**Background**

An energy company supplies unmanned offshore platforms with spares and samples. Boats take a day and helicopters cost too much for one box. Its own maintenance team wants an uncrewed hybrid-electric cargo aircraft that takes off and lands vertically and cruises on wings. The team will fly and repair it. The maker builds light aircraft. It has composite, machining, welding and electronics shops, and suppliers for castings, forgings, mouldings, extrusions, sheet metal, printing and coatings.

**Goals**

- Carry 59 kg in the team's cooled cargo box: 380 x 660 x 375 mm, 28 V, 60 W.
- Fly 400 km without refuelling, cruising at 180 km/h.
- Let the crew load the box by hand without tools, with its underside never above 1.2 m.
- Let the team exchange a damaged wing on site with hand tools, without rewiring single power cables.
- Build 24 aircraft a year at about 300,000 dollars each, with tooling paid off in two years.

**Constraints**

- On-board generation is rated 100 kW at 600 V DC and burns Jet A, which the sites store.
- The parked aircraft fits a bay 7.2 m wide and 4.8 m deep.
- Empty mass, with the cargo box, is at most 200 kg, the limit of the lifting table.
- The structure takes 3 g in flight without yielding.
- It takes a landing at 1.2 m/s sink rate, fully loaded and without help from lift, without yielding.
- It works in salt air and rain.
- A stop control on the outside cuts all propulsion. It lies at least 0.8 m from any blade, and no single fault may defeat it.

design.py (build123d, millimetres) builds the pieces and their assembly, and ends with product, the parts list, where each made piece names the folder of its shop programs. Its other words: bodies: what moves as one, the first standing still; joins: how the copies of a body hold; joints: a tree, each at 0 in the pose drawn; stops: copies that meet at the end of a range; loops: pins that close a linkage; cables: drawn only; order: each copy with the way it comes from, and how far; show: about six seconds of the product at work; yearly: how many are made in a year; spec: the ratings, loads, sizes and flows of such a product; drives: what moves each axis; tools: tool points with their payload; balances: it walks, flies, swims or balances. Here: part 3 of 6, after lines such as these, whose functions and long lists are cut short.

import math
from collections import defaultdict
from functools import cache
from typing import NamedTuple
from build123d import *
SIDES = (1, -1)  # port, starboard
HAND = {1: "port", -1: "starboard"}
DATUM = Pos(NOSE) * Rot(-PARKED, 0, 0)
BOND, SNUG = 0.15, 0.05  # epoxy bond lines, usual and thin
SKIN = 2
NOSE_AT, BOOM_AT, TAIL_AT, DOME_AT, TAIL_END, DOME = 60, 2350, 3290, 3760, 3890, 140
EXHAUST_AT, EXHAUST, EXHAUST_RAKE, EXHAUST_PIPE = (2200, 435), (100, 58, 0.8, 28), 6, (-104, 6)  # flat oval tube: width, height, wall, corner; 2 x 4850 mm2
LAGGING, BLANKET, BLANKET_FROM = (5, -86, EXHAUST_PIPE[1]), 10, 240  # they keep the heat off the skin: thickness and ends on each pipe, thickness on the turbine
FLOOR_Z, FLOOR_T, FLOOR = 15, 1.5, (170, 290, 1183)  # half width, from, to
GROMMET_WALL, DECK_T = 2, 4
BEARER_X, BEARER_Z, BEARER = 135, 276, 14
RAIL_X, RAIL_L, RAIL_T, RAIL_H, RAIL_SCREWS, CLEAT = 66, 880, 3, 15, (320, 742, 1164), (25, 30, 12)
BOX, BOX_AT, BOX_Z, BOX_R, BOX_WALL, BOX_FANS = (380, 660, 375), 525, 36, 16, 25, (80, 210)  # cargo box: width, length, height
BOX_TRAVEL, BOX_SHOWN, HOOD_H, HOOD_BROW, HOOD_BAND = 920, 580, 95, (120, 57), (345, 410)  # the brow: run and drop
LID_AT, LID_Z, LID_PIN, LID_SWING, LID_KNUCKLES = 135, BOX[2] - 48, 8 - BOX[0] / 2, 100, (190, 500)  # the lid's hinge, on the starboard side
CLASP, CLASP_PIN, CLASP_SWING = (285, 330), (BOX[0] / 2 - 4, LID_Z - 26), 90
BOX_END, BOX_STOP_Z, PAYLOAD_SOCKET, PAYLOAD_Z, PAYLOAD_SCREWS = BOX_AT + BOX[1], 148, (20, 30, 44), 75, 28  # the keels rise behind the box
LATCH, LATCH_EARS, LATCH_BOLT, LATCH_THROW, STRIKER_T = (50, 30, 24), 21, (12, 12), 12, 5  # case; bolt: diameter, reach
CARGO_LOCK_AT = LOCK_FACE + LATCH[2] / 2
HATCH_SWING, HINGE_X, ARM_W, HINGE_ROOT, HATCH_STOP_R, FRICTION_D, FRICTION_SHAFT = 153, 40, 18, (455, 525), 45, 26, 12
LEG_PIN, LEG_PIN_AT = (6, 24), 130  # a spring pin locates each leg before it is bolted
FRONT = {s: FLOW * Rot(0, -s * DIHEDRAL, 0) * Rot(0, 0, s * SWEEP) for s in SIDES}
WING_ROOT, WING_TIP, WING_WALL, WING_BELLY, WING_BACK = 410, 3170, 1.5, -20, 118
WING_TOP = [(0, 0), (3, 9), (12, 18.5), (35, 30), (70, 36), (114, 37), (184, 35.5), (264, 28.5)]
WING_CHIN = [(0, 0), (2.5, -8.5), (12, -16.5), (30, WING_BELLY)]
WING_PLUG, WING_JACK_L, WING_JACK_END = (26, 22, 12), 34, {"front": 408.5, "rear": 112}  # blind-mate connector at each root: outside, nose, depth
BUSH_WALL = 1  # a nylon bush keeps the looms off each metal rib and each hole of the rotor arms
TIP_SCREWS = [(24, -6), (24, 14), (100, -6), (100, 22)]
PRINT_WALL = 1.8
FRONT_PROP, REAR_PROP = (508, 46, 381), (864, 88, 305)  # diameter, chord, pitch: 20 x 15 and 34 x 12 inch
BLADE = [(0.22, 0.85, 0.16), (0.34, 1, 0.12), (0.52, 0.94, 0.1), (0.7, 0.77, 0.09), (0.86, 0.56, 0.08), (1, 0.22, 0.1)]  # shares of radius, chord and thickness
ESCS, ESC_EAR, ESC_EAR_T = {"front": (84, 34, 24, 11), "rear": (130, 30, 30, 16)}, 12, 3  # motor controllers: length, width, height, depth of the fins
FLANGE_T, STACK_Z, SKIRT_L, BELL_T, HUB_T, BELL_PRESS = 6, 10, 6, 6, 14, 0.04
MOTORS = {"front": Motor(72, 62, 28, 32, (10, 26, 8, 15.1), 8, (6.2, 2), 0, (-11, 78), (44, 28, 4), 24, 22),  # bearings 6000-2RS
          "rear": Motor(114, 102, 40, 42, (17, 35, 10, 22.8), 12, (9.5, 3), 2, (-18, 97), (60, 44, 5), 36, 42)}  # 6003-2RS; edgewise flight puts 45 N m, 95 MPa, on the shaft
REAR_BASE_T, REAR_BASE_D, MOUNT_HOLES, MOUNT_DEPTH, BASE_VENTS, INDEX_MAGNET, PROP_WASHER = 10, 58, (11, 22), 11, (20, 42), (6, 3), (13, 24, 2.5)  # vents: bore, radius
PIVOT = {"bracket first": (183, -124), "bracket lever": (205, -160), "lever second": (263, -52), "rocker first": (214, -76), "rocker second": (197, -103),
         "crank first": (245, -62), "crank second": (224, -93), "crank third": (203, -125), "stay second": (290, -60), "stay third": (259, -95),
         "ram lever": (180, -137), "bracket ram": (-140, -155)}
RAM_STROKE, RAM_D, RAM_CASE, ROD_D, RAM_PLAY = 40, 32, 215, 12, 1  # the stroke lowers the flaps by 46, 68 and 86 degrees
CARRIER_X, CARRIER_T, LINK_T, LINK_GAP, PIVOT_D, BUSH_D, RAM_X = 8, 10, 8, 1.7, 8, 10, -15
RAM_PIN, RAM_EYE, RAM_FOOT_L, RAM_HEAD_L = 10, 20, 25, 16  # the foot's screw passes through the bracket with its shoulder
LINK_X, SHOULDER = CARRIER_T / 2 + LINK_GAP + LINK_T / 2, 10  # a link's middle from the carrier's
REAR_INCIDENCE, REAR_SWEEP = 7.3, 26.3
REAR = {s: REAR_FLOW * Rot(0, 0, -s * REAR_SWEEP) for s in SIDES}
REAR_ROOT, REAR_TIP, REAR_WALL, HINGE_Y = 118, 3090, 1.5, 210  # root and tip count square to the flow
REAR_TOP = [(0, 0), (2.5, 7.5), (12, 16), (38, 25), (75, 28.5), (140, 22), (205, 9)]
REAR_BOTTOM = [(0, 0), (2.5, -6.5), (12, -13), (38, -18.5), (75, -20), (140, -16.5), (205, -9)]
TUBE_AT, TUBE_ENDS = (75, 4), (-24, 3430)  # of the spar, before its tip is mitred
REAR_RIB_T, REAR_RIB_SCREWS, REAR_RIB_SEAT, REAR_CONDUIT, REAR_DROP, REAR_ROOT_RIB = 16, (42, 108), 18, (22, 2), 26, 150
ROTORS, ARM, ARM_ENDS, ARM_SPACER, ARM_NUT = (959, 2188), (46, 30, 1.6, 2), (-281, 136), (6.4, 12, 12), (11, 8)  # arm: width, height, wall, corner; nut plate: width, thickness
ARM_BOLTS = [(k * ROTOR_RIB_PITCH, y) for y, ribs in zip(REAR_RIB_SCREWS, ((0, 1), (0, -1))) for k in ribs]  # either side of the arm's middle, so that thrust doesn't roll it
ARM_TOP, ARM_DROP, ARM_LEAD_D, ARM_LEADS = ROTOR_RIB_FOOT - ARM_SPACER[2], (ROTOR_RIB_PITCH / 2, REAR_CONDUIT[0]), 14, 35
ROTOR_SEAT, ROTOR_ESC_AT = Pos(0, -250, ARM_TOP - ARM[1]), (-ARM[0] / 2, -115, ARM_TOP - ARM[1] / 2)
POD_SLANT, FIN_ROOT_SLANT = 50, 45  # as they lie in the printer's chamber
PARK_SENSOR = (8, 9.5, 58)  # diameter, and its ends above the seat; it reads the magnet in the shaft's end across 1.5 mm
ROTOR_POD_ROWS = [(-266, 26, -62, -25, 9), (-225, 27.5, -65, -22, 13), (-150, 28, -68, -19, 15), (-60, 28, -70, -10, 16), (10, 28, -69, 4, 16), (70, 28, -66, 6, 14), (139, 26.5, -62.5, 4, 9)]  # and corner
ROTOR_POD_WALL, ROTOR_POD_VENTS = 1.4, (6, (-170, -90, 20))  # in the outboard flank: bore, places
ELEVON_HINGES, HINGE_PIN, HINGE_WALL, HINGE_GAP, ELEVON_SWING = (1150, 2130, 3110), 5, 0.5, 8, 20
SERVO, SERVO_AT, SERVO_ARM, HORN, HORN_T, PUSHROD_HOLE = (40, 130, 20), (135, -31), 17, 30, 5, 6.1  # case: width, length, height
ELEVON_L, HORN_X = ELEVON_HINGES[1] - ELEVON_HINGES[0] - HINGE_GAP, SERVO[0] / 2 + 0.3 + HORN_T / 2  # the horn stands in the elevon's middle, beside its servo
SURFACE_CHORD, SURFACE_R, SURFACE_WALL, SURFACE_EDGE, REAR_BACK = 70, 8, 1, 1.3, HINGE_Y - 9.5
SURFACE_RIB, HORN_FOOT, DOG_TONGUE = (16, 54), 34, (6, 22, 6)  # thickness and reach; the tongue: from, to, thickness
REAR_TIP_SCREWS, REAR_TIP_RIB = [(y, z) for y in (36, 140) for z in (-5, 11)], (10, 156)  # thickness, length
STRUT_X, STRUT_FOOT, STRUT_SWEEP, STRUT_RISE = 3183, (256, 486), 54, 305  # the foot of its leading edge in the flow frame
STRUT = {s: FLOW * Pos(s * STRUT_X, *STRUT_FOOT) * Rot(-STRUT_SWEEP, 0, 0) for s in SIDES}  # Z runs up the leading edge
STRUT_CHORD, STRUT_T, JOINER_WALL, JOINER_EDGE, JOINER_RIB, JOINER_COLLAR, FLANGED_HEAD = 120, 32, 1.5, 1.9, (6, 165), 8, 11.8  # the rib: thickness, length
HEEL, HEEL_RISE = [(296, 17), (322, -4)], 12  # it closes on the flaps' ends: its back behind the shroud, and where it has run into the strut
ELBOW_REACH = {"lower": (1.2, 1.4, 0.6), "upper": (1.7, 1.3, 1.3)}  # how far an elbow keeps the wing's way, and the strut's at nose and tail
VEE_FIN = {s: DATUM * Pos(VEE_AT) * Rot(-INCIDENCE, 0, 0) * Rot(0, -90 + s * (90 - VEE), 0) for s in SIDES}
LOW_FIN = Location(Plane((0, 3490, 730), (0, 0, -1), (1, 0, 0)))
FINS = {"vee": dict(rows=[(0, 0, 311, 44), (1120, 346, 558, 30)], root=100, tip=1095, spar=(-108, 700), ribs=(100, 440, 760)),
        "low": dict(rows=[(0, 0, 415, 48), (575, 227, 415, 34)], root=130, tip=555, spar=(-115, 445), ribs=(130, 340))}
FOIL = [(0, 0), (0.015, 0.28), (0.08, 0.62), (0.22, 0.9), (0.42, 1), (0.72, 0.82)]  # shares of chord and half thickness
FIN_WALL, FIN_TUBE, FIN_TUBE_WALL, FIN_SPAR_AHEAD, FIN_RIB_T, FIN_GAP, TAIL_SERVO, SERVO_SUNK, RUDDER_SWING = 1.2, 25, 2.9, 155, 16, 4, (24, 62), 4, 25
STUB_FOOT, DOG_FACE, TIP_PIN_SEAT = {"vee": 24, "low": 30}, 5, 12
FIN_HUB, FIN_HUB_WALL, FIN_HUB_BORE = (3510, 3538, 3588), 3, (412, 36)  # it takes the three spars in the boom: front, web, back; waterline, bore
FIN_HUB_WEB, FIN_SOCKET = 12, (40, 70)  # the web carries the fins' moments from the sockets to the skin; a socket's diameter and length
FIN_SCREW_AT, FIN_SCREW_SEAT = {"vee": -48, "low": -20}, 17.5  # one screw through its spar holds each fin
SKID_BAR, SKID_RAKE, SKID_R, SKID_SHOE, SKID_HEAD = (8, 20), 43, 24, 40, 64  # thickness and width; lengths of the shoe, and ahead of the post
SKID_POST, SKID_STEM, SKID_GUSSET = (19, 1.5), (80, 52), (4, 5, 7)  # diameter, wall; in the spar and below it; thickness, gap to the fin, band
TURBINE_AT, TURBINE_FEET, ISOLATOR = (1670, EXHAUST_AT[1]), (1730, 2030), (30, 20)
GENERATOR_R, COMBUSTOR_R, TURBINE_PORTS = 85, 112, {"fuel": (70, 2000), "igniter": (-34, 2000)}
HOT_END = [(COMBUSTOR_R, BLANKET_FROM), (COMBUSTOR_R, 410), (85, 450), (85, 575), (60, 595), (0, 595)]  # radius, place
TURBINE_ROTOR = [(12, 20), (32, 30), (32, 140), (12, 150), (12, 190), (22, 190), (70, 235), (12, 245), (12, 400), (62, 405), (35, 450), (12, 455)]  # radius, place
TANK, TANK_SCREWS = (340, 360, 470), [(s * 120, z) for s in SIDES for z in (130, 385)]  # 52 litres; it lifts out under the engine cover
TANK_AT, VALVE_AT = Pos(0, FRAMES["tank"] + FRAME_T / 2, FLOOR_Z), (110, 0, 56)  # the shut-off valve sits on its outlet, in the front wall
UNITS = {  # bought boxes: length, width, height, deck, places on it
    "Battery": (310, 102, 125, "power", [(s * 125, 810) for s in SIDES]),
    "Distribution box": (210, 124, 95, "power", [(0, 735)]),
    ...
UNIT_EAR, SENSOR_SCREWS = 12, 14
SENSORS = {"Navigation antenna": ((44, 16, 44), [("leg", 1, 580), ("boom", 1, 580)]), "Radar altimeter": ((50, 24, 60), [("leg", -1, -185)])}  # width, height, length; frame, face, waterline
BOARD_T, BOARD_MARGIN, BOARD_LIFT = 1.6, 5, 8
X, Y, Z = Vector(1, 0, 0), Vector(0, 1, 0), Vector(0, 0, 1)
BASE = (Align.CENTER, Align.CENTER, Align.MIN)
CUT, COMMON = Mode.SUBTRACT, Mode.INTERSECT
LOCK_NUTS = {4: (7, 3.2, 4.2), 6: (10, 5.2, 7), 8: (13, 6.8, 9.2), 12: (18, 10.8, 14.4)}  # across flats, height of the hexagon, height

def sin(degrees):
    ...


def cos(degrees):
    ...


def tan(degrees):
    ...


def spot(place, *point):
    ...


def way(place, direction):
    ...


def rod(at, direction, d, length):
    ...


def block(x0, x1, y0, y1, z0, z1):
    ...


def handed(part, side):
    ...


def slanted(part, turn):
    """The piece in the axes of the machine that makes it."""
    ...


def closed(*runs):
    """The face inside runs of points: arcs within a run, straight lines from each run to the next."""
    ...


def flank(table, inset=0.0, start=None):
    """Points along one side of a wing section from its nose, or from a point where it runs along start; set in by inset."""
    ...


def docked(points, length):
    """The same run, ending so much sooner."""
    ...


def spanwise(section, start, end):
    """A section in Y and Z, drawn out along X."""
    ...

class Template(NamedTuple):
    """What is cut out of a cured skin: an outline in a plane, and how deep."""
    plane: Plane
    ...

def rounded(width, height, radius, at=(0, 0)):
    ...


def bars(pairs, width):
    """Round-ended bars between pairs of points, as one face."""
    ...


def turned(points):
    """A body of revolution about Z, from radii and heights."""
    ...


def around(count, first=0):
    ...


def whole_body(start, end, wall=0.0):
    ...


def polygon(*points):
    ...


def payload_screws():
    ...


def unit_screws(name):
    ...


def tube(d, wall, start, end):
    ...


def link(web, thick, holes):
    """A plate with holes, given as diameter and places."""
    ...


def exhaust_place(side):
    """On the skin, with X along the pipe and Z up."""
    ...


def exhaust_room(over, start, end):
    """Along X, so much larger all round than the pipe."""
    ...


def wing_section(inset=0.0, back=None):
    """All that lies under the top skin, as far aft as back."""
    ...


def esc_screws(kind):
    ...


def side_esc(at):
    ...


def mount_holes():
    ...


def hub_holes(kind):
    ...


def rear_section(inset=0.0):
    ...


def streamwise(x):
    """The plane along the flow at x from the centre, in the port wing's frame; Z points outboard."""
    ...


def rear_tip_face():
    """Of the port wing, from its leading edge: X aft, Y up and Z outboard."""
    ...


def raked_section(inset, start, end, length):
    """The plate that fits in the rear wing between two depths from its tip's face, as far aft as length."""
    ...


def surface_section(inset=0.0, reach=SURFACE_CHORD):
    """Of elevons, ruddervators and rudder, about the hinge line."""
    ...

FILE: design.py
def dog_tongue(play=0.0):
    start, end, thick = DOG_TONGUE
    return rounded(end - start + 2 * play, thick + 2 * play, 1, ((start + end) / 2, 0))


@cache
def make_surface_rib(driven):
    """It closes a control surface's end and bears on the hinge; a driven one takes the servo's dog."""
    thick, reach = SURFACE_RIB
    web = surface_section(SURFACE_WALL + BOND, reach)
    return link(web - dog_tongue(0.1) if driven else web, thick, {HINGE_PIN + 0.25: [(0, 0)]})


def horn_slot():
    """In the middle of the elevon's underside."""
    return Template(Plane.XY.offset(-2 * SURFACE_R), Pos(0, (HORN_FOOT - SURFACE_R) / 2) * Face.make_rect(HORN_T + 2 * BOND, HORN_FOOT + SURFACE_R + 2 * BOND), 2 * SURFACE_R)


@cache
def make_elevon():
    """From its middle."""
    with BuildPart() as elevon:
        with BuildSketch(Plane.YZ):
            add(surface_section())
            add(surface_section(SURFACE_WALL), mode=CUT)
        extrude(amount=ELEVON_L / 2, both=True)
        add(horn_slot().room, mode=CUT)
    return elevon.part


def strip_section(inset=0.0):
    """It is bonded to the wing's back, and carries its flanks on to the trailing edge."""
    web = rear_section().edges().sort_by(Axis.X)[-1].bounding_box()
    front, back, edge = REAR_BACK + BOND - HINGE_Y + inset, SURFACE_CHORD - inset, SURFACE_EDGE - inset
    return polygon((front, web.min.Y + inset), (back, -edge), (back, edge), (front, web.max.Y - inset))


def trailing_edge_body(end, inset=0.0, beyond=0):
    """The fixed strip at the root (-1) or the tip (1), about the hinge line."""
    raked, square = streamwise((REAR_TIP if end > 0 else REAR_ROOT) + end * beyond), ELEVON_HINGES[-(end > 0)] + end * (HINGE_GAP / 2 + inset)
    return spanwise(strip_section(inset), square, square + end * 1400).split(Plane(raked.origin - Y * HINGE_Y, z_dir=raked.z_dir * -end))


@cache
def make_trailing_edge(end):
    """Its square end is moulded shut, and keeps the hinge rod in. Turned over, it serves the other side."""
    with BuildPart() as edge:
        add(trailing_edge_body(end))
        add(trailing_edge_body(end, SURFACE_WALL, 10), mode=CUT)
    return edge.part


def hinge_rod_ends():
    return ELEVON_HINGES[0] - HINGE_GAP / 2 + 0.3, ELEVON_HINGES[-1] + HINGE_GAP / 2 - 0.3


@cache
def make_hinge_rod():
    return tube(HINGE_PIN, HINGE_WALL, *hinge_rod_ends())


@cache
def make_horn():
    """About the hinge line; its head is a rib inside the elevon, and the hinge rod runs through it."""
    r = SURFACE_R - SURFACE_WALL - BOND
    arm = closed([(-r, 0)], [(-6, -HORN), (0, -HORN - 6), (4.8, -HORN - 3.6)], [(HORN_FOOT, -SURFACE_R)], [(HORN_FOOT, 0)])
    return link(arm + surface_section(SURFACE_WALL + BOND, HORN_FOOT), HORN_T, {5: [(0, -HORN)], HINGE_PIN + 0.3: [(0, 0)]})  # M5


def pushrod_ends():
    return (SERVO_AT[0], SERVO_AT[1] - SERVO_ARM), (HINGE_Y, -HORN)


@cache
def make_pushrod():
    return link(bars([pushrod_ends()], 12), HORN_T, {PUSHROD_HOLE: pushrod_ends()})


def rotor_frame(station, side):
    """Along the flow, from the leading edge ahead of the arm's bolts."""
    return REAR[side] * Pos(side * station, TUBE_AT[0], 0) * Rot(0, 0, side * REAR_SWEEP) * Pos(0, -TUBE_AT[0] / cos(REAR_SWEEP), 0)


def rear_motor_place():
    return ROTOR_SEAT * Pos(0, 0, -REAR_BASE_T) * Rot(0, 180, 0)


def under_wing(along, y, z=0):
    """A point of the port rear wing, counted from a rotor's middle rib, in the frame of its pod."""
    return spot(rotor_frame(0, 1).inverse() * REAR[1], along, y, z)


def arm_lead_holes():
    """The place on the outside of the port arm and the way in: from the wing, to the motor, and under the controller."""
    holes = [(under_wing(*ARM_DROP, ARM_TOP), -Z), (spot(ROTOR_SEAT, Y * BASE_VENTS[1]), Z)]
    return holes + [(spot(side_esc(ROTOR_ESC_AT), X * s * ARM_LEADS), X) for s in SIDES]


def rotor_arm_holes():
    """The place on the outside of the port arm, the way in and the bore."""
    top, esc = Z * ARM[1], side_esc(ROTOR_ESC_AT)
    holes = [(under_wing(*at, ARM_TOP), -Z, 6.4) for at in ARM_BOLTS] + [(at, into, ARM_LEAD_D + 2 * BUSH_WALL) for at, into in arm_lead_holes()]
    holes += [(spot(ROTOR_SEAT, at + lift), into, d) for at in mount_holes() for lift, into, d in ((top, -Z, 9.5), (Z * 0, Z, 5.3))]
    holes += [(spot(ROTOR_SEAT, at), into, d) for at, into, d in ((top, -Z, PARK_SENSOR[0] + 0.2), (Z * 0, Z, 24))]
    return holes + [(spot(esc, at), X, 6) for at in esc_screws("rear")]


@cache
def make_rotor_arm(side):
    """It carries motor and controller, takes up their heat, and is bolted to the ribs metal on metal."""
    with BuildPart() as arm:
        with BuildSketch(Plane((0, ARM_ENDS[0], ARM_TOP - ARM[1] / 2), X, Y)):
            RectangleRounded(ARM[0], ARM[1], ARM[3])
            RectangleRounded(ARM[0] - 2 * ARM[2], ARM[1] - 2 * ARM[2], 0.5, mode=CUT)
        extrude(amount=ARM_ENDS[1] - ARM_ENDS[0])
        add([rod(at, into, d, 2 * ARM[2]) for at, into, d in rotor_arm_holes()], mode=CUT)
    return handed(arm.part, side)


@cache
def make_arm_nut_plate():
    """Turned over, it serves the other side."""
    a, b, c, d = (tuple(under_wing(*at))[:2] for at in ARM_BOLTS)
    return link(bars([(a, b), (a, c), (c, d)], ARM_NUT[0]), ARM_NUT[1], {6: [a, b, c, d]})  # M6


def rotor_pod_body(wall=0.0):
    rings = []
    for y, half, bottom, top, corner in ROTOR_POD_ROWS:
        with BuildSketch(Plane((0, y, (top + bottom) / 2), X, Y)) as ring:
            RectangleRounded(2 * (half - wall), top - bottom - 2 * wall, corner - wall)
        rings.append(ring.sketch.face().outer_wire())
    return Solid.make_loft(rings)


@cache
def make_rotor_pod(side):
    """A fairing that is bonded over the arm."""
    wing, (length, width, _, _) = rotor_frame(0, 1).inverse() * REAR[1], ESCS["rear"]
    room = rotor_pod_body(ROTOR_POD_WALL) & block(-50, 50, ROTOR_POD_ROWS[0][0] + 8, ARM_ENDS[1] - 3, -100, 50)
    cuts = [block(-ARM[0] / 2 - BOND, ARM[0] / 2 + BOND, ARM_ENDS[0], ARM_ENDS[1] + BOND, ARM_TOP - ARM[1] - BOND, ARM_TOP + BOND), block(-50, 50, -300, 200, -1, 50)]
    cuts += [ROTOR_SEAT * cut for cut in (rod((0, 0, 0), -Z, REAR_BASE_D + 1, 20), rod(Y * BASE_VENTS[1], -Z, ARM_LEAD_D + 2, 20), rod(Z * 15, Z, PARK_SENSOR[0] + 0.6, 40))]
    cuts += [ROTOR_SEAT * rod(at + Z * 15, Z, 9.5, 40) for at in mount_holes()] + [rod(under_wing(*at, ARM_TOP), Z, ARM_SPACER[1] + 1, 20) for at in ARM_BOLTS]
    cuts += [rod((ARM[0] / 2, y, ARM_TOP - ARM[1] / 2), X, ROTOR_POD_VENTS[0], 10) for y in ROTOR_POD_VENTS[1]]
    cuts.append(side_esc(ROTOR_ESC_AT) * block(-length / 2 - ESC_EAR - 0.5, length / 2 + ESC_EAR + 0.5, -width / 2 - 0.5, width / 2 + 0.5, -1, 20))
    with BuildPart() as pod:
        add(rotor_pod_body())
        add(room, mode=CUT)
        add(wing * Solid.extrude((Plane.YZ.offset(-120) * Pos(0, -0.3) * rear_section()).face(), X * 240), mode=CUT)
        add(cuts, mode=CUT)
    return handed(slanted(pod.part, Rot(POD_SLANT, 0, 0)), side)


# ---------------------------------------------------------------- tip joiner
def strut_table():
    return [(u * STRUT_CHORD, v * STRUT_T / 2) for u, v in FOIL] + [(STRUT_CHORD, JOINER_EDGE)]


def foil_knots(count=18):
    """Shares of a section's upper (-) and lower (+) side, closer together at its nose."""
    return [math.copysign((1 - cos(90 * i / count)) ** 0.8, i) for i in range(-count, count + 1)]


def round_the_foil(top, bottom):
    """Points from the trailing edge over the top and the nose, and back underneath."""
    upper, lower = (Edge.make_spline(side, [Y * math.copysign(1, side[1].Y), (side[-1] - side[-2]).normalized()], scale=False) for side in (top, bottom))
    return [(upper if share < 0 else lower) @ abs(share) for share in foil_knots()]


def joiner_face(end):
    """The port wing's tip in the strut's frame: X aft, Y up and Z outboard."""
    return STRUT[1].inverse() * (FRONT[1] * Location(Plane.YZ.offset(WING_TIP)) if end == "lower" else REAR[1] * rear_tip_face())


def joiner_screws(end):
    return [joiner_face(end) * Pos(at) for at in (TIP_SCREWS if end == "lower" else REAR_TIP_SCREWS)]


def wing_tip_ring(end):
    """Points round the wing's tip, and the way in which the wing runs."""
    if end == "lower":
        belly = flank(WING_CHIN) + [Vector(y, WING_BELLY) for y in range(50, HEEL[0][0] - 30, 40)] + [Vector(HEEL[0][0], WING_BELLY + 2), Vector(HEEL[1]) - Y * 2.4 * JOINER_EDGE]
        ring = round_the_foil(flank(WING_TOP) + [Vector(p) for p in HEEL], belly)
    else:
        tail = lambda s: [Vector(HINGE_Y + SURFACE_CHORD / 2, 5.2 * s), Vector(HINGE_Y + SURFACE_CHORD, JOINER_EDGE * s)]
        ring = [Vector(p.X / cos(REAR_SWEEP), p.Y) for p in round_the_foil(flank(REAR_BOTTOM) + tail(-1), flank(REAR_TOP) + tail(1))]
    return [spot(joiner_face(end), p) for p in ring], way(STRUT[1].inverse() * (FRONT if end == "lower" else REAR)[1], X)


def elbow_rings(end, inset, beyond):
    """Sections of the bend from a wing's tip into the strut; the first two bound a straight collar."""
    (tip, along), (out, *up), top = wing_tip_ring(end), ELBOW_REACH[end], flank(strut_table())
    rise, onward = (HEEL_RISE, Z) if end == "lower" else (STRUT_RISE, -Z)
    paths = []
    for start, p in zip(tip, round_the_foil(top, [Vector(p.X, -p.Y) for p in top])):
        a, b = start + along * JOINER_COLLAR, Vector(-p.Y, p.X, p.X * tan(STRUT_SWEEP) + rise / cos(STRUT_SWEEP))
        run = abs((b - a).Z - (b - a).Y * tan(STRUT_SWEEP)) * (up[0] + (up[1] - up[0]) * p.X / STRUT_CHORD)
        paths.append(Edge.make_bezier(a, a + along * abs(b.X - a.X) * out / 3, b - onward * run / 3, b).geom_adaptor())
    rings = []
    for t in (i / 12 for i in range(13)):
        points = [Vector(path.Value(t)) for path in paths]
        across = Edge.make_spline(points, parameters=foil_knots()).geom_adaptor()
        inward = [Vector(across.DN(k, 1)).cross(Vector(path.DN(t, 1))).normalized() * -onward.Z for k, path in zip(foil_knots(), paths)]
        foil = [p + n * inset for p, n in zip(points, inward)]
        for path in (paths[-1], paths[0]):
            slant = (foil[-2] - foil[-1]).normalized().cross(Vector(path.DN(t, 1)).normalized()).length
            foil = docked(foil, 0.75 * inset / slant)[::-1]
        rings.append(foil)
    face = Plane(joiner_face(end))
    return [[p - along * (face.to_local_coords(p).Z + beyond) / along.dot(face.z_dir) for p in rings[0]], *rings]


def joiner_body(inset=0.0, beyond=0):
    curves = [[Edge.make_spline(ring, parameters=foil_knots()) for ring in elbow_rings(end, inset, beyond)] for end in ELBOW_REACH]
    lower, upper = ([Wire([curve, Edge.make_line(curve @ 1, curve @ 0)]) for curve in elbow] for elbow in curves)
    bands = [Shell.make_loft(wires) for wires in (lower[:2], lower[1:], [lower[-1], upper[-1]], upper[1:], upper[:2])]
    return Solid(Shell([Face(lower[0]), Face(upper[0]), *(face for band in bands for face in band.faces())]))


def joiner_holes():
    """For the driver: the place inside, the way out and the bore."""
    return [(spot(screw, 0, 0, JOINER_RIB[0]), way(screw, Z), FLANGED_HEAD + 0.7) for end in ELBOW_REACH for screw in joiner_screws(end)]


@cache
def make_joiner(side):
    with BuildPart() as joiner:
        add(joiner_body())
        add(joiner_body(JOINER_WALL, 5), mode=CUT)
        add([rod(at, out, d, 170) for at, out, d in joiner_holes()], mode=CUT)
    return handed(joiner.part, side)


@cache
def make_joiner_rib(end):
    (thick, length), inset = JOINER_RIB, JOINER_WALL + BOND
    if end == "lower":
        return link(wing_section(inset, length), thick, {5.5: TIP_SCREWS, 36: [(62, 7), (136, 8)]})
    return link(raked_section(inset, 0, thick, length), thick, {5.5: REAR_TIP_SCREWS, 30: [(68, 4), (106, 4)]})


# ---------------------------------------------------------------- fins
def fin_row(kind, x):
    """Leading edge, hinge and thickness."""
    a, b = FINS[kind]["rows"]
    return [u + (v - u) * (x - a[0]) / (b[0] - a[0]) for u, v in zip(a[1:], b[1:])]


def hinge_sweep(kind):
    return math.degrees(math.atan(fin_row(kind, 1)[1] - fin_row(kind, 0)[1]))


def hinge_frame(kind):
    """At the root, with X along the hinge line."""
    root = FINS[kind]["root"]
    return Pos(root, fin_row(kind, root)[1], 0) * Rot(0, 0, hinge_sweep(kind))


def fin_wire(kind, x, inset=0.0, whole=False):
    """The section ahead of the control surface, or the whole chord."""
    nose, hinge, thick = fin_row(kind, x)
    back = hinge - (SURFACE_R + 3.5) / cos(hinge_sweep(kind))
    top = flank([(u * (back - nose), v * thick / 2) for u, v in FOIL] + [(back - nose, SURFACE_R + 0.5)], inset)
    top[-1] = Vector(back - nose - inset, top[-1].Y)
    tail = [[(back - nose + SURFACE_CHORD + SURFACE_R + 4, s * 0.8)] for s in SIDES] if whole else [[(back - nose + 1.5 - inset, 0)]]
    if not whole and not inset:
        tail, top[-1] = [[top[-1] - Y], *tail, [Vector(top[-1].X, 1 - top[-1].Y)]], top[-1] - X
    wire = closed(top, *tail, [Vector(p.X, -p.Y) for p in reversed(top)]).outer_wire()
    return Plane((x, nose, 0), Y, X) * wire


def fin_body(kind, start, end, inset=0.0, whole=False):
    return Solid.make_loft([fin_wire(kind, x, inset, whole) for x in (start, end)], ruled=True)


def fin_spar_room(kind, d):
    start, end = FINS[kind]["spar"]
    return hinge_frame(kind) * rod((start - 1, -FIN_SPAR_AHEAD, 0), X, d, end - start + 2)


@cache
def make_fin_half(kind, face):
    root, tip = FINS[kind]["root"], FINS[kind]["tip"]
    with BuildPart() as half:
        add(fin_body(kind, root + BOND, tip))
        add(fin_body(kind, root - 10, tip + 10, FIN_WALL), mode=CUT)
        split(bisect_by=Plane((0, 0, face * BOND / 2), z_dir=Z * face), keep=Keep.TOP)
    return half.part


@cache
def make_fin_spar(kind):
    with BuildPart() as spar:
        add(tube(FIN_TUBE, FIN_TUBE_WALL, *FINS[kind]["spar"]))
        add(rod((FIN_SCREW_AT[kind], 0, -FIN_TUBE), Z, 5, 2 * FIN_TUBE), mode=CUT)  # M5
    return spar.part


def fin_screw(kind):
    """In the hinge's frame."""
    return Pos(FIN_SCREW_AT[kind], -FIN_SPAR_AHEAD, FIN_SCREW_SEAT)


@cache
def make_fin_rib(kind, number):
    x = FINS[kind]["ribs"][number] + BOND
    nose, hinge, thick = fin_row(kind, x)
    spar = hinge - FIN_SPAR_AHEAD / cos(hinge_sweep(kind))
    with BuildPart() as rib:
        add(fin_body(kind, x, x + FIN_RIB_T, FIN_WALL + BOND))
        add(fin_spar_room(kind, FIN_TUBE + 2 * BOND), mode=CUT)
        with BuildSketch(Plane.YZ.offset(x)):
            for start, end in ((nose + 40, spar - 25), (spar + 28, spar + 105)):
                if end - start > 40:
                    with Locations(((start + end) / 2, 0)):
                        SlotOverall(end - start, thick * 0.38)
        extrude(amount=FIN_RIB_T, mode=CUT)
    return rib.part


def hinge_length(kind):
    return (FINS[kind]["tip"] - FINS[kind]["root"]) / cos(hinge_sweep(kind))

@cache
def make_fin_tip(kind):
    tip, end = FINS[kind]["tip"], FINS[kind]["rows"][1][0]
    with BuildPart() as cap:
        add(Solid.make_loft([fin_wire(kind, x, inset, True) for x, inset in ((tip + BOND, 0), (end - 5, 0), (end, 3 if kind == "vee" else 0.5))], ruled=True))
        add(fin_body(kind, tip - FIN_RIB_T, tip + 1, FIN_WALL + BOND))
        add(hinge_frame(kind) * rod((hinge_length(kind) - 5, 0, 0), X, HINGE_PIN + BOND, 5 + TIP_PIN_SEAT), mode=CUT)
        if kind == "low":
            add(fin_spar_room(kind, FIN_TUBE + 2 * BOND), mode=CUT)
            add(block(0, tip + BOND, 0, fin_row(kind, tip)[1] - FIN_SPAR_AHEAD + FIN_TUBE / 2 + 2, -30, 30), mode=CUT)  # the spigot begins behind the spar
    return cap.part


def tail_surface_body(kind, inset=0.0, beyond=0):
    tip = Plane((hinge_length(kind) - FIN_GAP - inset, 0, 0), z_dir=(cos(hinge_sweep(kind)), -sin(hinge_sweep(kind)), 0))
    return spanwise(surface_section(inset), DOG_FACE - beyond, hinge_length(kind) + 30).split(tip, Keep.BOTTOM)


@cache
def make_tail_surface(kind):
    """In the hinge's frame; its tip is moulded shut."""
    with BuildPart() as surface:
        add(tail_surface_body(kind))
        add([tail_surface_body(kind, SURFACE_WALL, 1), rod((hinge_length(kind), 0, 0), -X, HINGE_PIN + 1, 20)], mode=CUT)
    return surface.part


def tail_fins():
    """Name, kind and place in the fuselage's frame."""
    return [(f"{HAND[s]} ruddervator", "vee", DATUM.inverse() * VEE_FIN[s]) for s in SIDES] + [("rudder", "low", DATUM.inverse() * LOW_FIN)]


def servo_screw():
    """In the hinge's frame."""
    return Pos(-20, 0, TAIL_SERVO[0] / 2 + 3.5)


@cache
def make_fin_root(number):
    """A fairing on the boom, in the fin's frame; it holds the servo, and the screw through the spar."""
    (_, kind, place), (servo_d, servo_l) = tail_fins()[number], TAIL_SERVO
    root, hinge = FINS[kind]["root"], hinge_frame(kind)
    solid = [fin_spar_room(kind, FIN_TUBE + 9), hinge * rod((0, 0, 0), -X, servo_d + 9, servo_l), hinge * fin_screw(kind) * rod((0, 0, 12), -Z, 16, 2 * FIN_SCREW_SEAT + 24)]
    cuts = [fin_spar_room(kind, FIN_TUBE + 2 * BOND), hinge * rod((-servo_l, 0, 0), X, servo_d + 0.3, servo_l + 30)]
    cuts += [hinge * servo_screw() * cut for cut in (rod((0, 0, -6), Z, 4.5, 10), rod((0, 0, 0), Z, 9, 6))]
    cuts += [hinge * fin_screw(kind) * cut for cut in (rod((0, 0, 1), -Z, 5.3, 2 * FIN_SCREW_SEAT + 2), rod((0, 0, 0), Z, 10.5, 30))]
    with BuildPart() as fairing:
        add([fin_body(kind, STUB_FOOT[kind], root), hinge * rod((-SERVO_SUNK, 0, 0), -X, servo_d + 8, servo_l - 12)])
        add(fin_body(kind, STUB_FOOT[kind] + 4, root - 4, PRINT_WALL).cut(*solid), mode=CUT)
        add(place.inverse() * whole_body(TAIL_AT - 80, DOME_AT, -BOND), mode=CUT)
        add(cuts, mode=CUT)
    return slanted(fairing.part, Rot(0, 0, FIN_ROOT_SLANT))


@cache
def make_fin_hub():
    """A ring with a web, and a socket for each fin's spar."""
    (front, web, back), (level, bore) = FIN_HUB, FIN_HUB_BORE
    sockets = [place * hinge_frame(kind) * rod((FINS[kind]["spar"][0] - 4, -FIN_SPAR_AHEAD, 0), X, *FIN_SOCKET) for _, kind, place in tail_fins()]
    with BuildPart() as hub:
        add(whole_body(front, back, SKIN + BOND))
        add(whole_body(front - 10, back + 10, SKIN + FIN_HUB_WALL).cut(*sockets, block(-100, 100, web, web + FIN_HUB_WEB, 0, 600)), mode=CUT)
        add([place * fin_spar_room(kind, FIN_TUBE + 2 * BOND) for _, kind, place in tail_fins()] + [rod((0, front, level), Y, bore, back - front)], mode=CUT)
    return hub.part


def skid_place():
    """At the mouth of the lower fin's spar: X down, Y aft."""
    return LOW_FIN * hinge_frame("low") * Pos(FINS["low"]["spar"][1], -FIN_SPAR_AHEAD, 0)


def skid_top():
    """Where the post's axis meets the skid's upper face; X runs down the skid, and Y is square to that face."""
    return Pos(SKID_STEM[1], 0, 0) * Rot(0, 0, SKID_RAKE)


def skid_rake_length():
    """From the post to the bend, so that the shoe lies on the floor."""
    return (skid_place().position.Z - SKID_STEM[1] - SKID_BAR[0] - SKID_R * (1 - sin(SKID_RAKE))) / cos(SKID_RAKE)


@cache
def make_skid():
    """A raked spring bar with a flat shoe, hardened and tempered with its post and gusset; its upper face lies on Y = 0."""
    (thick, width), knee, turn = SKID_BAR, skid_rake_length(), 90 - SKID_RAKE
    inner, outer = ([Vector(knee + r * sin(turn * t), SKID_R - r * cos(turn * t)) for t in (0, 0.5, 1)] for r in (SKID_R, SKID_R + thick))
    shoe = Vector(cos(turn), sin(turn)) * SKID_SHOE
    return link(closed([(-SKID_HEAD, -thick)], outer, [outer[-1] + shoe], [inner[-1] + shoe], inner[::-1], [(-SKID_HEAD, 0)]), width, {})


@cache
def make_skid_post():
    with BuildPart() as post:
        add(tube(*SKID_POST, -SKID_STEM[0], 2 * SKID_STEM[1]))
        split(bisect_by=Plane(skid_top().position, z_dir=way(skid_top(), Y)), keep=Keep.TOP)
    return post.part


@cache
def make_skid_gusset():
    """An open triangle between the post and the skid's head."""
    (thick, gap, band), front = SKID_GUSSET, -SKID_POST[0] / 2
    web = polygon((gap, front), spot(skid_top(), 2 - SKID_HEAD, 0, 0), (SKID_STEM[1] + front / tan(SKID_RAKE), front))
    return link(web - Face(web.outer_wire().offset_2d(-band)), thick, {})


# ---------------------------------------------------------------- standard parts
@cache
def make_cap_screw(d, length):
    head, key = {4: (7, 3), 5: (8.5, 4), 6: (10, 5), 8: (13, 6)}[d]
    return socket_head([(0, -length), (d / 2, -length), (d / 2, 0), (head / 2, 0), (head / 2, d), (0, d)], key, d / 2)


@cache
def make_button_screw(d, length):
    head, height, key = {3: (5.7, 1.65, 2), 4: (7.6, 2.2, 2.5), 5: (9.5, 2.75, 3)}[d]
    return socket_head([(0, -length), (d / 2, -length), (d / 2, 0), (head / 2, 0), (head / 2, 0.3), (key * 0.75, height), (0, height)], key, height * 0.6)


@cache
def make_flanged_screw(length):
    r = FLANGED_HEAD / 2
    return socket_head([(0, -length), (2.5, -length), (2.5, 0), (r, 0), (r, 0.9), (4.3, 0.9), (2.25, 2.75), (0, 2.75)], 3, 1.7)


@cache
def make_tapping_screw():
    return socket_head([(0, -13), (0.35, -13), (1.75, -10.2), (1.75, 0), (3.3, 0), (3.3, 1.5), (2.25, 2.9), (0, 2.9)], 2, 1.5)


@cache
def make_shoulder_screw(d, shoulder, length=None):
    """Its origin is the face that the shoulder bears on."""
    thread, usual, head, height, key = {6: (5, 5, 10, 4.5, 3), 8: (6, 9, 13, 5.5, 4), 10: (8, 13, 16, 7, 5)}[d]
    length = length or usual
    r = d / 2 - 0.02
    return socket_head([(0, -length), (thread / 2, -length), (thread / 2, 0), (r, 0), (r, shoulder), (head / 2, shoulder), (head / 2, shoulder + height), (0, shoulder + height)], key, height / 2)


def socket_head(profile, key, depth):
    with BuildPart() as screw:
        add(turned(profile))
        with BuildSketch(Plane.XY.offset(profile[-1][1])):
            RegularPolygon(key / 2, 6, major_radius=False)
        extrude(amount=-depth, mode=CUT)
    return screw.part


def ring(bore, outside, low, high):
    with BuildPart() as part:
        add(turned([(bore / 2, low), (outside / 2, low), (outside / 2, high), (bore / 2, high)]))
    return part.part


@cache
def make_lock_nut(d):
    key, metal, height = LOCK_NUTS[d]
    with BuildPart() as nut:
        with BuildSketch():
            RegularPolygon(key / 2, 6, major_radius=False)
        extrude(amount=metal)
        Cylinder(key * 0.44, height, align=BASE)
        Hole(d / 2)
    return nut.part


@cache
def make_sleeve(bore, outside, length):
    """Washers and spacers; it stands on Z = 0."""
    return ring(bore, outside, 0, length)


@cache
def make_bearing_spacer(kind):
    m = MOTORS[kind]
    return ring(m.bearing[0] + 0.1, m.collar, m.bearing[2], m.stem_top - m.bearing[2])


@cache
def make_index_magnet():
    with BuildPart() as magnet:
        Cylinder(INDEX_MAGNET[0] / 2, INDEX_MAGNET[1], align=BASE)
    return magnet.part


@cache
def make_rivet_nut():
    """Flush, as set."""
    return ring(4, 6, -10, 0)


@cache
def make_insert(d):
    return ring(d, d + 1, -2 * d, 0)


@cache
def make_standoff():
    return ring(3, 4.2, 0, BOARD_LIFT)


@cache
def make_bearing_ring(kind, outer):
    bore, outside, width, inner = MOTORS[kind].bearing
    with BuildPart() as race:
        add(ring(inner + 0.6, outside, 0, width) if outer else ring(bore, inner, 0, width))
        chamfer(race.edges().filter_by(GeomType.CIRCLE).group_by(SortBy.RADIUS)[-outer], 0.3)
    return race.part


@cache
def make_bush():
    """Its flange stands on Z = 0; it is sold oversize for an H7 bore."""
    bore, outside = PIVOT_D / 2 + 0.02, BUSH_D / 2 + 0.02
    with BuildPart() as bush:
        add(turned([(bore, -LINK_T), (outside - 0.3, -LINK_T), (outside, 0.5 - LINK_T), (outside, 0), (7.5, 0), (7.5, 1.5), (bore, 1.5)]))
    return bush.part


@cache
def make_grommet(d):
    """Its flange stands on Z = 0."""
    bore, seat = d / 2, d / 2 + GROMMET_WALL - SNUG
    with BuildPart() as grommet:
        add(turned([(bore, -4), (seat, -4), (seat, 0), (seat + 5, 0), (seat + 5, 2), (bore, 2)]))
    return grommet.part


@cache
def make_cable_bush(d, length):
    """Its flange stands on Z = 0."""
    bore, seat = d / 2, d / 2 + BUSH_WALL - SNUG
    with BuildPart() as bush:
        add(turned([(bore, -length), (seat, -length), (seat, 0), (seat + 1.5, 0), (seat + 1.5, 1), (bore, 1)]))
    return bush.part


@cache
def make_dowel():
    with BuildPart() as pin:
        Cylinder(HINGE_PIN / 2, 30, align=BASE)
    return pin.part


@cache
def make_spring_pin():
    """As it sits in its holes, its slit closed."""
    r, half = LEG_PIN[0] / 2 + 0.02, LEG_PIN[1] / 2
    with BuildPart() as pin:
        add(turned([(r - 1.2, -half), (r - 0.4, -half), (r, 1.2 - half), (r, half - 1.2), (r - 0.4, half), (r - 1.2, half)]))
    return pin.part


@cache
def make_hinge_eye():
    """The eye lies about X; the shank points to -Y."""
    with BuildPart() as eye:
        add([rod((-3, 0, 0), X, 12, 6), rod((0, 0, 0), -Y, 5, 21)])
        add(rod((-4, 0, 0), X, HINGE_PIN + 0.1, 8), mode=CUT)
    return eye.part


# ---------------------------------------------------------------- bought units
@cache
def make_stator(kind):
    """Wound teeth, with a gap between their coils."""
    m = MOTORS[kind]
    with BuildPart() as stator:
        with BuildSketch(Plane.XY.offset(STACK_Z)):
            Circle(m.stator / 2)
            Circle(m.stem / 2, mode=CUT)
            with PolarLocations(m.stator / 2, m.slots, 180 / m.slots):
                Rectangle(m.stator * 0.4, m.stator / m.slots / 2, mode=CUT)
        extrude(amount=m.stack)
    return stator.part


@cache
def make_magnet_ring(kind):
    m = MOTORS[kind]
    r, gap = m.outside / 2, m.stator / 2 + 0.6
    with BuildPart() as yoke:
        add(turned([(r - 2, FLANGE_T + 1.5), (r, FLANGE_T + 1.5), (r, m.bell_z), (r - 2, m.bell_z), (r - 2, m.stack_top), (gap, m.stack_top), (gap, STACK_Z), (r - 2, STACK_Z)]))
    return yoke.part


def thrust_way(kind):
    """Along the motor's Z: the front propellers pull away from their motors, the rear ones hang under theirs and push toward them."""
    return 1 if kind == "front" else -1


@cache
def make_propeller(kind, hand):
    """Its screws go in from +Z; hand 1 turns counter-clockwise about its thrust."""
    m, (diameter, chord, pitch) = MOTORS[kind], FRONT_PROP if kind == "front" else REAR_PROP
    hub, _, screw = m.hub
    rows = [(hub / 2 - 6, hub / 2, 11 / (hub / 2), 0), (m.outside / 2 + 1, chord * 0.58, 0.3 - chord / 800, 14 - chord / 20)]
    rows += [(r * diameter / 2, c * chord, t, math.degrees(math.atan(pitch / math.pi / r / diameter)) * min(1, 0.3 + 2 * r)) for r, c, t in BLADE]
    sections = []
    for r, c, thick, twist in rows:
        place = Rot(90 - 90 * thrust_way(kind), 0, 0) * Location(Plane((r, 0, 0), (0, hand, 0), (hand, 0, 0))) * Rot(0, 0, twist)
        nose, tail = Vector(c * 0.45, 0), Vector(-c * 0.55, 0)
        sections.append(place * Wire([Edge.make_three_point_arc(nose, (0, c * thick * 0.6), tail), Edge.make_three_point_arc(tail, (0, -c * thick * 0.4), nose)]))
    blade = Solid.make_loft(sections, ruled=True)
    with BuildPart() as propeller:
        Cylinder(hub / 2, HUB_T)
        add([blade, blade.rotate(Axis.Z, 180)])
        add(rod((0, 0, -HUB_T), Z, m.bearing[0] + 0.02, 2 * HUB_T), mode=CUT)
        add([rod(at + Z * start, Z, d, 2 * HUB_T) for at in hub_holes(kind) for start, d in ((-HUB_T, screw + 0.3), (HUB_T / 2 - screw - 0.5, 2 * screw - 0.5))], mode=CUT)
    return propeller.part


@cache
def make_motor_controller(kind):
    """Its fins stand in the wash."""
    length, width, height, fins = ESCS[kind]
    with BuildPart() as esc:
        Box(length, width, height, align=BASE)
        with Locations((0, 0, height)), GridLocations(1, (width - 1.5) / 6, 1, 6):
            Box(length, (width - 1.5) / 6 - 1.5, 2 * fins, mode=CUT)
        Box(length + 2 * ESC_EAR, 14, ESC_EAR_T, align=BASE)
        with Locations(esc_screws(kind)):
            Hole(1.9 if kind == "front" else 2.25)
    return esc.part


def plug_reach(wing):
    """From the root rib to the mouth of the jack."""
    return (WING_ROOT if wing == "front" else REAR_ROOT_RIB - REAR_RIB_T / 2) - WING_JACK_END[wing]


@cache
def make_wing_plug(wing):
    """The jack's mouth lies at Z = 0, and the wing along +Z; its insert floats, so that the wing may flex."""
    (outside, nose, depth), reach = WING_PLUG, plug_reach(wing)
    with BuildPart() as plug:
        add(turned([(0, 1 - depth), (nose / 2 - 1, 1 - depth), (nose / 2, 2 - depth), (nose / 2, 0.5), (outside / 2, 0.5), (outside / 2, reach), (0, reach)]))
    return plug.part


@cache
def make_wing_jack():
    outside, nose, depth = WING_PLUG
    with BuildPart() as jack:
        add(turned([(0, -WING_JACK_L), (outside / 2, -WING_JACK_L), (outside / 2, 0), (nose / 2 + 1, 0), (nose / 2 + 0.1, -1), (nose / 2 + 0.1, -depth), (0, -depth)]))
    return jack.part


@cache
def make_park_sensor():
    d, low, high = PARK_SENSOR
    with BuildPart() as sensor:
        add(turned([(0, low), (d / 2, low), (d / 2, high - 6), (d / 4, high), (0, high)]))
    return sensor.part


def ram_length():
    return math.dist(PIVOT["bracket ram"], PIVOT["ram lever"])


@cache
def make_ram_case():
    """From its pivot along X; Z points to the bracket."""
    reach, piston = CARRIER_X - CARRIER_T / 2 - RAM_X, RAM_CASE - 10 - RAM_STROKE
    with BuildPart() as case:
        add([rod((16, 0, 0), X, RAM_D, RAM_CASE - 16), rod((0, 0, reach - RAM_FOOT_L + RAM_PLAY / 2), Z, RAM_EYE, RAM_FOOT_L - RAM_PLAY), block(0, 18, -8, 8, reach - RAM_FOOT_L + RAM_PLAY / 2, 8)])
        add([rod((0, 0, -20), Z, RAM_PIN + 0.04, 40), rod((piston - 12, 0, 0), X, 20.1, RAM_STROKE + 12), rod((piston, 0, 0), X, ROD_D + 0.1, 100)], mode=CUT)
    return case.part


@cache
def make_ram_rod():
    face, piston, length = CARRIER_X - LINK_X - LINK_T / 2 - RAM_X, RAM_CASE - 10 - RAM_STROKE, ram_length()
    with BuildPart() as ram:
        add([rod((piston - 12, 0, 0), X, 20, 12), rod((piston, 0, 0), X, ROD_D, length - piston - 7), rod((length, 0, face - RAM_HEAD_L + RAM_PLAY / 2), Z, RAM_EYE - 2, RAM_HEAD_L - RAM_PLAY)])
        add(rod((length, 0, -20), Z, RAM_PIN + 0.04, 40), mode=CUT)
    return ram.part


@cache
def make_wing_servo():
    """In the rear wing's frame, under its rib."""
    width, length, height = SERVO
    y, z = SERVO_AT
    top = REAR_BOTTOM[4][1]
    with BuildPart() as case:
        with BuildSketch(Plane.YZ):
            Polygon((y + 14 - length, top), (y + 34 - length, top - height), (y + 8, top - height), (y + 14, top - height + 6), (y + 14, top), align=None)
        extrude(amount=width / 2, both=True)
        add([rod((0, v, top), -Z, 5, 14) for v in REAR_RIB_SCREWS] + [rod((-width / 2, y, z), X, 8.1, width)], mode=CUT)
    return case.part


@cache
def make_wing_servo_arm():
    """Its shaft runs through the case; the arm stands outboard."""
    half = SERVO[0] / 2
    with BuildPart() as arm:
        with BuildSketch(Plane.YZ.offset(half + 0.3)):
            add(bars([((0, 0), (0, -SERVO_ARM))], 12))
        extrude(amount=HORN_T)
        add([rod((-half - 0.3, 0, 0), X, 8, 2 * half + 0.6), rod((-half - 2.3, 0, 0), X, 11, 2)])
        add(rod((half, 0, -SERVO_ARM), X, 5, 10), mode=CUT)
    return arm.part


@cache
def make_tail_servo():
    """In the hinge's frame."""
    d, length = TAIL_SERVO
    with BuildPart() as case:
        add(rod((-SERVO_SUNK, 0, 0), -X, d, length))
        add([rod((0, 0, 0), -X, 8.1, SERVO_SUNK + 4), rod((-SERVO_SUNK - 3.9, 0, 0), -X, 12.1, 4.2), servo_screw() * rod((0, 0, 0), -Z, 4, 12)], mode=CUT)
    return case.part


@cache
def make_tail_servo_dog():
    """Its pin and tongue enter the control surface."""
    with BuildPart() as dog:
        with BuildSketch(Plane.YZ.offset(1)):
            add(bars([((0, 0), (18, 0))], 13))
        extrude(amount=DOG_FACE - 1)
        with BuildSketch(Plane.YZ.offset(DOG_FACE)):
            add(dog_tongue())
            Circle(HINGE_PIN / 2 + 0.03)
        extrude(amount=15)
        add([rod((1, 0, 0), -X, 8, SERVO_SUNK + 5), rod((-SERVO_SUNK - 4, 0, 0), -X, 12, 4)])
    return dog.part


@cache
def make_latch_case():
    """It stands on Z = 0; the bolt leaves along X."""
    (length, width, height), (d, _) = LATCH, LATCH_BOLT
    with BuildPart() as case:
        add([block(-length, 0, -width / 2, width / 2, 0, height), block(-length / 2 - 7, -length / 2 + 7, -LATCH_EARS - 6, LATCH_EARS + 6, 0, 3)])
        add([rod((-length / 2, s * LATCH_EARS, 0), Z, 4.5, 3) for s in SIDES], mode=CUT)
        add([rod((0, 0, height / 2), -X, d + 0.1, 12), rod((-12, 0, height / 2), -X, d + 4.1, LATCH_THROW + 6)], mode=CUT)
    return case.part


@cache
def make_latch_bolt():
    d, reach = LATCH_BOLT
    with BuildPart() as bolt:
        add(Pos(0, 0, LATCH[2] / 2) * Rot(0, 90, 0) * turned([(0, -18), (d / 2 + 2, -18), (d / 2 + 2, -12), (d / 2, -12), (d / 2, reach - 2), (d / 2 - 1.5, reach), (0, reach)]))
    return bolt.part


@cache
def make_friction_case():
    """Its knurl fills the arm from Z = 0."""
    r, bore = FRICTION_D / 2, FRICTION_SHAFT / 2 + 0.05
    with BuildPart() as case:
        add(turned([(bore, -1.5), (r + 2, -1.5), (r + 2, 0), (r + 0.04, 0), (r + 0.04, LINK_T), (r - 0.2, LINK_T + 1), (r - 0.2, 16), (bore, 16)]))
    return case.part


@cache
def make_friction_shaft():
    """Its knurl fills the bracket."""
    r, end = FRICTION_SHAFT / 2, -LINK_GAP - CARRIER_T
    with BuildPart() as shaft:
        add(turned([(0, end), (r - 0.4, end), (r + 0.04, end + 1), (r + 0.04, -LINK_GAP), (r, -LINK_GAP), (r, 16), (r + 3, 16), (r + 3, 19), (0, 19)]))
    return shaft.part


@cache
def make_payload_socket():
    """On the inside of the port keel; its sprung contacts face the box."""
    width, length, height = PAYLOAD_SOCKET
    with BuildPart() as socket:
        add(block(-width, 0, BOX_END, BOX_END + length, PAYLOAD_Z - height / 2, PAYLOAD_Z + height / 2))
        add([rod((0, *at), -X, 4, 10) for at in payload_screws()], mode=CUT)
    return socket.part


def cargo_hold():
    return block(BOX_WALL - BOX[0] / 2, BOX[0] / 2 - BOX_WALL, LID_AT + BOX_WALL, BOX[1] - 2 * BOX_WALL, BOX_WALL, BOX[2] - BOX_WALL)


@cache
def make_cargo_box():
    """Cooled by two fans at its front, and fed through contacts in its back; its shoes run on the rails, and the lock's bolt enters a steel bush."""
    (width, length, height), top = BOX, FLOOR_Z + RAIL_H - BOX_Z
    shoe = [(RAIL_X + RAIL_T, 0), (RAIL_X + RAIL_T, top), (RAIL_X - 12.3, top), (RAIL_X - 12.3, top - RAIL_T - 0.3), (RAIL_X - 2, top - RAIL_T - 0.3), (RAIL_X - 2, top - 7), (RAIL_X - 18, top - 7), (RAIL_X - 18, 0)]
    with BuildPart() as box:
        with BuildSketch():
            RectangleRounded(width, length, BOX_R, align=(Align.CENTER, Align.MIN))
        extrude(amount=height - HOOD_H)
        add(cargo_hold(), mode=CUT)
        with BuildSketch(Plane.XZ.offset(-40)):
            add([polygon(*((s * x, z) for x, z in shoe)) for s in SIDES])
        extrude(amount=80 - length)
        for z in BOX_FANS:
            add(Pos(0, 0, z) * Rot(-90, 0, 0) * ring(34, 112, 0, 12), mode=CUT)
            add([Pos(0, 2, z) * Rot(0, a, 0) * block(-57, 57, 0, 10, -2, 2) for a in (0, 45, 90, 135)])
        add([block(95, 150, 0, 4, 195, 265), block(118, 146, 0, 6, 22, 70)], mode=CUT)  # display, switch
        add(rod((132, 0, 56), Y, 18, 6))
        for s in SIDES:
            add([block(s * (width / 2 - 3), s * width, 55, 100, 28, height), block(s * (width / 2 - 8), s * width, 250, 330, 14, 44)], mode=CUT)  # vent, lashing eye
            add([block(s * (width / 2 - 9), s * width, 60, 95, z, z + 8) for z in range(36, 270, 16)], mode=CUT)
            add(rod((s * (width / 2 - 3.5), 250, 29), Y, 6, 80))
        add(rod((0, CARGO_LOCK_AT - BOX_AT, 0), Z, LATCH_BOLT[0] + 1, 14), mode=CUT)
    return box.part


@cache
def cargo_top():
    """Hood and lid before they are parted; the faces of the notch along the hinge stop the lid."""
    (width, length, height), (run, drop) = BOX, HOOD_BROW
    half, foot, flare = width / 2, height - HOOD_H, 20 * sin(LID_SWING / 2) / cos(LID_SWING / 2)
    with BuildPart() as top:
        with BuildSketch(Plane.YZ):
            add(polygon((0, foot), (length, foot), (length, LID_Z + 12), (length - 40, height), (run, height), (0, height - drop)))
        extrude(amount=half, both=True)
        with BuildSketch(Plane.XY.offset(foot)):
            RectangleRounded(width, length, BOX_R, align=(Align.CENTER, Align.MIN))
        extrude(amount=HOOD_H, mode=Mode.INTERSECT)
        add(block(-half - 5, half + 5, *HOOD_BAND, foot + 6, height - 22))
        with BuildSketch(Plane.XZ):
            add([polygon((s * (half + 1), height - 9), (s * (half - 9), height + 1), (s * (half + 1), height + 1)) for s in SIDES])
        extrude(amount=-length, mode=CUT)
        with BuildSketch(Plane.XZ.offset(-LID_AT)):
            add(polygon((LID_PIN, LID_Z), (LID_PIN - 20, LID_Z + flare), (LID_PIN - 20, LID_Z - flare)))
        extrude(amount=-length, mode=CUT)
        add(block(half - 14, width, CLASP[0] - 0.5, CLASP[1] + 0.5, CLASP_PIN[1] - 4, LID_Z + 28), mode=CUT)
        add(cargo_hold(), mode=CUT)
    return top.part


def lid_knuckles(d, play=0.0):
    return [rod((LID_PIN, y - play, LID_Z), Y, d, 80 + 2 * play) for y in LID_KNUCKLES]


def hood_knuckles(d, play=0.0):
    return [rod((LID_PIN, y + off - play, LID_Z), Y, d, 20 + 2 * play) for y in LID_KNUCKLES for off in (-20.5, 80.5)]


@cache
def make_cargo_hood():
    """Its brow holds the control panel, and its front the handle."""
    (width, length, height), (run, drop) = BOX, HOOD_BROW
    foot, brow = height - HOOD_H, Location(Plane((0, run / 2, height - drop / 2), X, Vector(0, -drop, run)))
    with BuildPart() as hood:
        add(cargo_top())
        add([block(-width, width, LID_AT, length, LID_Z, height), *lid_knuckles(13, 0.5)], mode=CUT)
        add([*hood_knuckles(12), *lid_knuckles(5, 1), rod((CLASP_PIN[0], CLASP[0] - 1, CLASP_PIN[1]), Y, 4, CLASP[1] - CLASP[0] + 2)])
        add([brow * block(-165, 165, -30, 55, -2, 1), brow * block(-60, 60, -15, 40, -5, 1), block(-110, 110, 0, 24, foot + 12, height)], mode=CUT)
        add([block(s * 125, s * 168, 0, 10, foot + 8, foot + 30) for s in SIDES], mode=CUT)
        add(rod((-110, 9, height - drop - 6), X, 14, 220))
    return hood.part


@cache
def make_cargo_lid():
    width, length, height = BOX
    with BuildPart() as lid:
        add(cargo_top())
        add(block(-width, width, LID_AT + 3, length, LID_Z, height), mode=Mode.INTERSECT)
        add([*hood_knuckles(13, 0.5), *(block(-width, width, y - 3 * (y == HOOD_BAND[0]), y + 3 * (y == HOOD_BAND[1]), height - 2, height) for y in HOOD_BAND)], mode=CUT)
        add([*lid_knuckles(12), block(width / 2 - 14, CLASP_PIN[0] - 0.5, CLASP[0] - 0.5, CLASP[1] + 0.5, LID_Z, LID_Z + 10)])  # the clasp's keeper
        add(lid_knuckles(5.1, 1), mode=CUT)
    return lid.part


@cache
def make_cargo_clasp():
    """From its pin, which has a detent; its hook lies over the lid's keeper."""
    reach = LID_Z + 10.2 - CLASP_PIN[1]
    with BuildPart() as clasp:
        with BuildSketch(Plane.XZ):
            add(polygon((0, 0), (4, 0), (4, 8), (8, 14), (8, reach + 9), (4, reach + 9), (2, reach + 5), (-7, reach + 5), (-7, reach), (0, reach)))
            Circle(4)
            Circle(2.05, mode=CUT)
        extrude(amount=CLASP[0] - CLASP[1])
    return clasp.part


@cache
def make_unit(name):
    """A closed case with an ear at each end."""
    length, width, height = UNITS[name][:3]
    with BuildPart() as unit:
        with BuildSketch():
            RectangleRounded(width, length, 6)
        extrude(amount=height)
        Box(width - 12, length + 2 * UNIT_EAR, 3, align=BASE)
        with Locations(unit_screws(name)):
            Hole(2.25)
        if name in ("Rectifier", "Converter"):
            with Locations([(x, 0, height) for x in range(8 - width // 2, width // 2 - 4, 10)]):
                Box(6, length, height / 2, mode=CUT)
    return unit.part


def exhaust_stubs():
    return [exhaust_place(s) * Pos(EXHAUST_PIPE[0], 0, 0) for s in SIDES]

@cache
def make_turbine_case():
    """Generator, intake, compressor, combustor and exhaust collector, in the fuselage's frame."""
    y, z = TURBINE_AT
    axis, foot = Pos(0, y, z) * Rot(-90, 0, 0), BEARER_Z + BEARER / 2 + ISOLATOR[1]
    outline = [(0, 0), (70, 0), (GENERATOR_R, 15), (GENERATOR_R, 150), (60, 160), (60, 200), (105, 215), *HOT_END]
    with BuildPart() as case:
        add(axis * turned(outline))
        add([block(-BEARER_X - 15, BEARER_X + 15, v - 15, v + 15, foot, foot + 8) for v in TURBINE_FEET] + [block(-50, 50, v - 8, v + 8, foot, z) for v in TURBINE_FEET])
        add([stub * exhaust_room(-EXHAUST[2] - 0.3, -50, 22) for stub in exhaust_stubs()])
        add([stub * cut for stub in exhaust_stubs() for cut in (exhaust_room(-2.5, -70, 30).cut(rod((10, 0, EXHAUST[1] / 2 - 8), Z, 11, 10)), rod((10, 0, 0), Z, 5, 40))], mode=CUT)
        add(axis * rod((0, 0, TURBINE_ROTOR[-1][1] + 5), Z, 2 * HOT_END[3][0] - 6, HOT_END[3][1] - TURBINE_ROTOR[-1][1] - 8), mode=CUT)  # the collector
        add([axis * turned([(0, 20), *((r + 0.1, h) for r, h in TURBINE_ROTOR), (0, TURBINE_ROTOR[-1][1])])], mode=CUT)
        add([axis * turn * rod((0, 0, 180), X, 32, 70) for turn in around(6)], mode=CUT)  # air intake
        add([rod((s * BEARER_X, v, foot), Z, 6.6, 8) for s in SIDES for v in TURBINE_FEET], mode=CUT)
    return case.part


@cache
def make_turbine_blanket():
    """Foil-clad, round combustor and collector."""
    y, z = TURBINE_AT
    outer = [(r + BLANKET * (r > 0) * (0.4 if h == HOT_END[-1][1] else 1), h + BLANKET * (h > BLANKET_FROM) * (1 if h == HOT_END[-1][1] else 0.4)) for r, h in HOT_END]
    with BuildPart() as blanket:
        add(Pos(0, y, z) * Rot(-90, 0, 0) * turned([*HOT_END, *outer[::-1]]))
        add([stub * exhaust_room(1, -50, 50) for stub in exhaust_stubs()] + [rod((*at, z), -Z, 18, 150) for at in TURBINE_PORTS.values()], mode=CUT)
        add(block(-51, 51, TURBINE_FEET[1] - 9, TURBINE_FEET[1] + 9, 0, z), mode=CUT)
    return blanket.part


@cache
def make_turbine_rotor():
    with BuildPart() as rotor:
        add(turned([(0, 20.1), (TURBINE_ROTOR[0][0], 20.1), *TURBINE_ROTOR[1:-1], (TURBINE_ROTOR[-1][0], TURBINE_ROTOR[-1][1] - 0.1), (0, TURBINE_ROTOR[-1][1] - 0.1)]))
    return rotor.part


@cache
def make_isolator():
    d, height = ISOLATOR
    with BuildPart() as mount:
        add(turned([(0, -15), (3, -15), (3, 0), (d / 2, 0), (d / 2, height), (3, height), (3, height - 10), (0, height - 10)]))
    return mount.part


@cache
def make_tank():
    """A bladder in a light shell, with nut plates in its front wall."""
    width, length, height = TANK
    with BuildPart() as tank:
        with BuildSketch(Plane.XZ):
            RectangleRounded(width, height, 70, align=(Align.CENTER, Align.MIN))
        extrude(amount=-length)
        with BuildSketch(Plane.XZ.offset(-14)):
            with Locations((0, 3)):
                RectangleRounded(width - 6, height - 6, 67, align=(Align.CENTER, Align.MIN))
        extrude(amount=17 - length, mode=CUT)
        add(rod((0, 90, height), Z, 110, 10))
        add([rod((x, 0, z - FLOOR_Z), Y, 6, 12) for x, z in TANK_SCREWS] + [rod(at, Y, 4, 10) for at in valve_taps()], mode=CUT)
    return tank.part


def valve_place():
    """In the tank's frame."""
    return Location(Plane(VALVE_AT, X, -Y))


def valve_taps():
    return [spot(valve_place(), *at, 0) for at in unit_screws("Fuel valve")]


@cache
def make_sensor(name):
    """It stands on a frame at Z = 0, and looks through a glass-fibre window in the skin."""
    with BuildPart() as sensor:
        Box(*SENSORS[name][0], align=BASE)
        fillet(sensor.edges().filter_by(Axis.Y).group_by(Axis.Z)[-1], 12)
        add([rod((s * SENSOR_SCREWS, 0, 0), Z, 4, 10) for s in SIDES], mode=CUT)
    return sensor.part
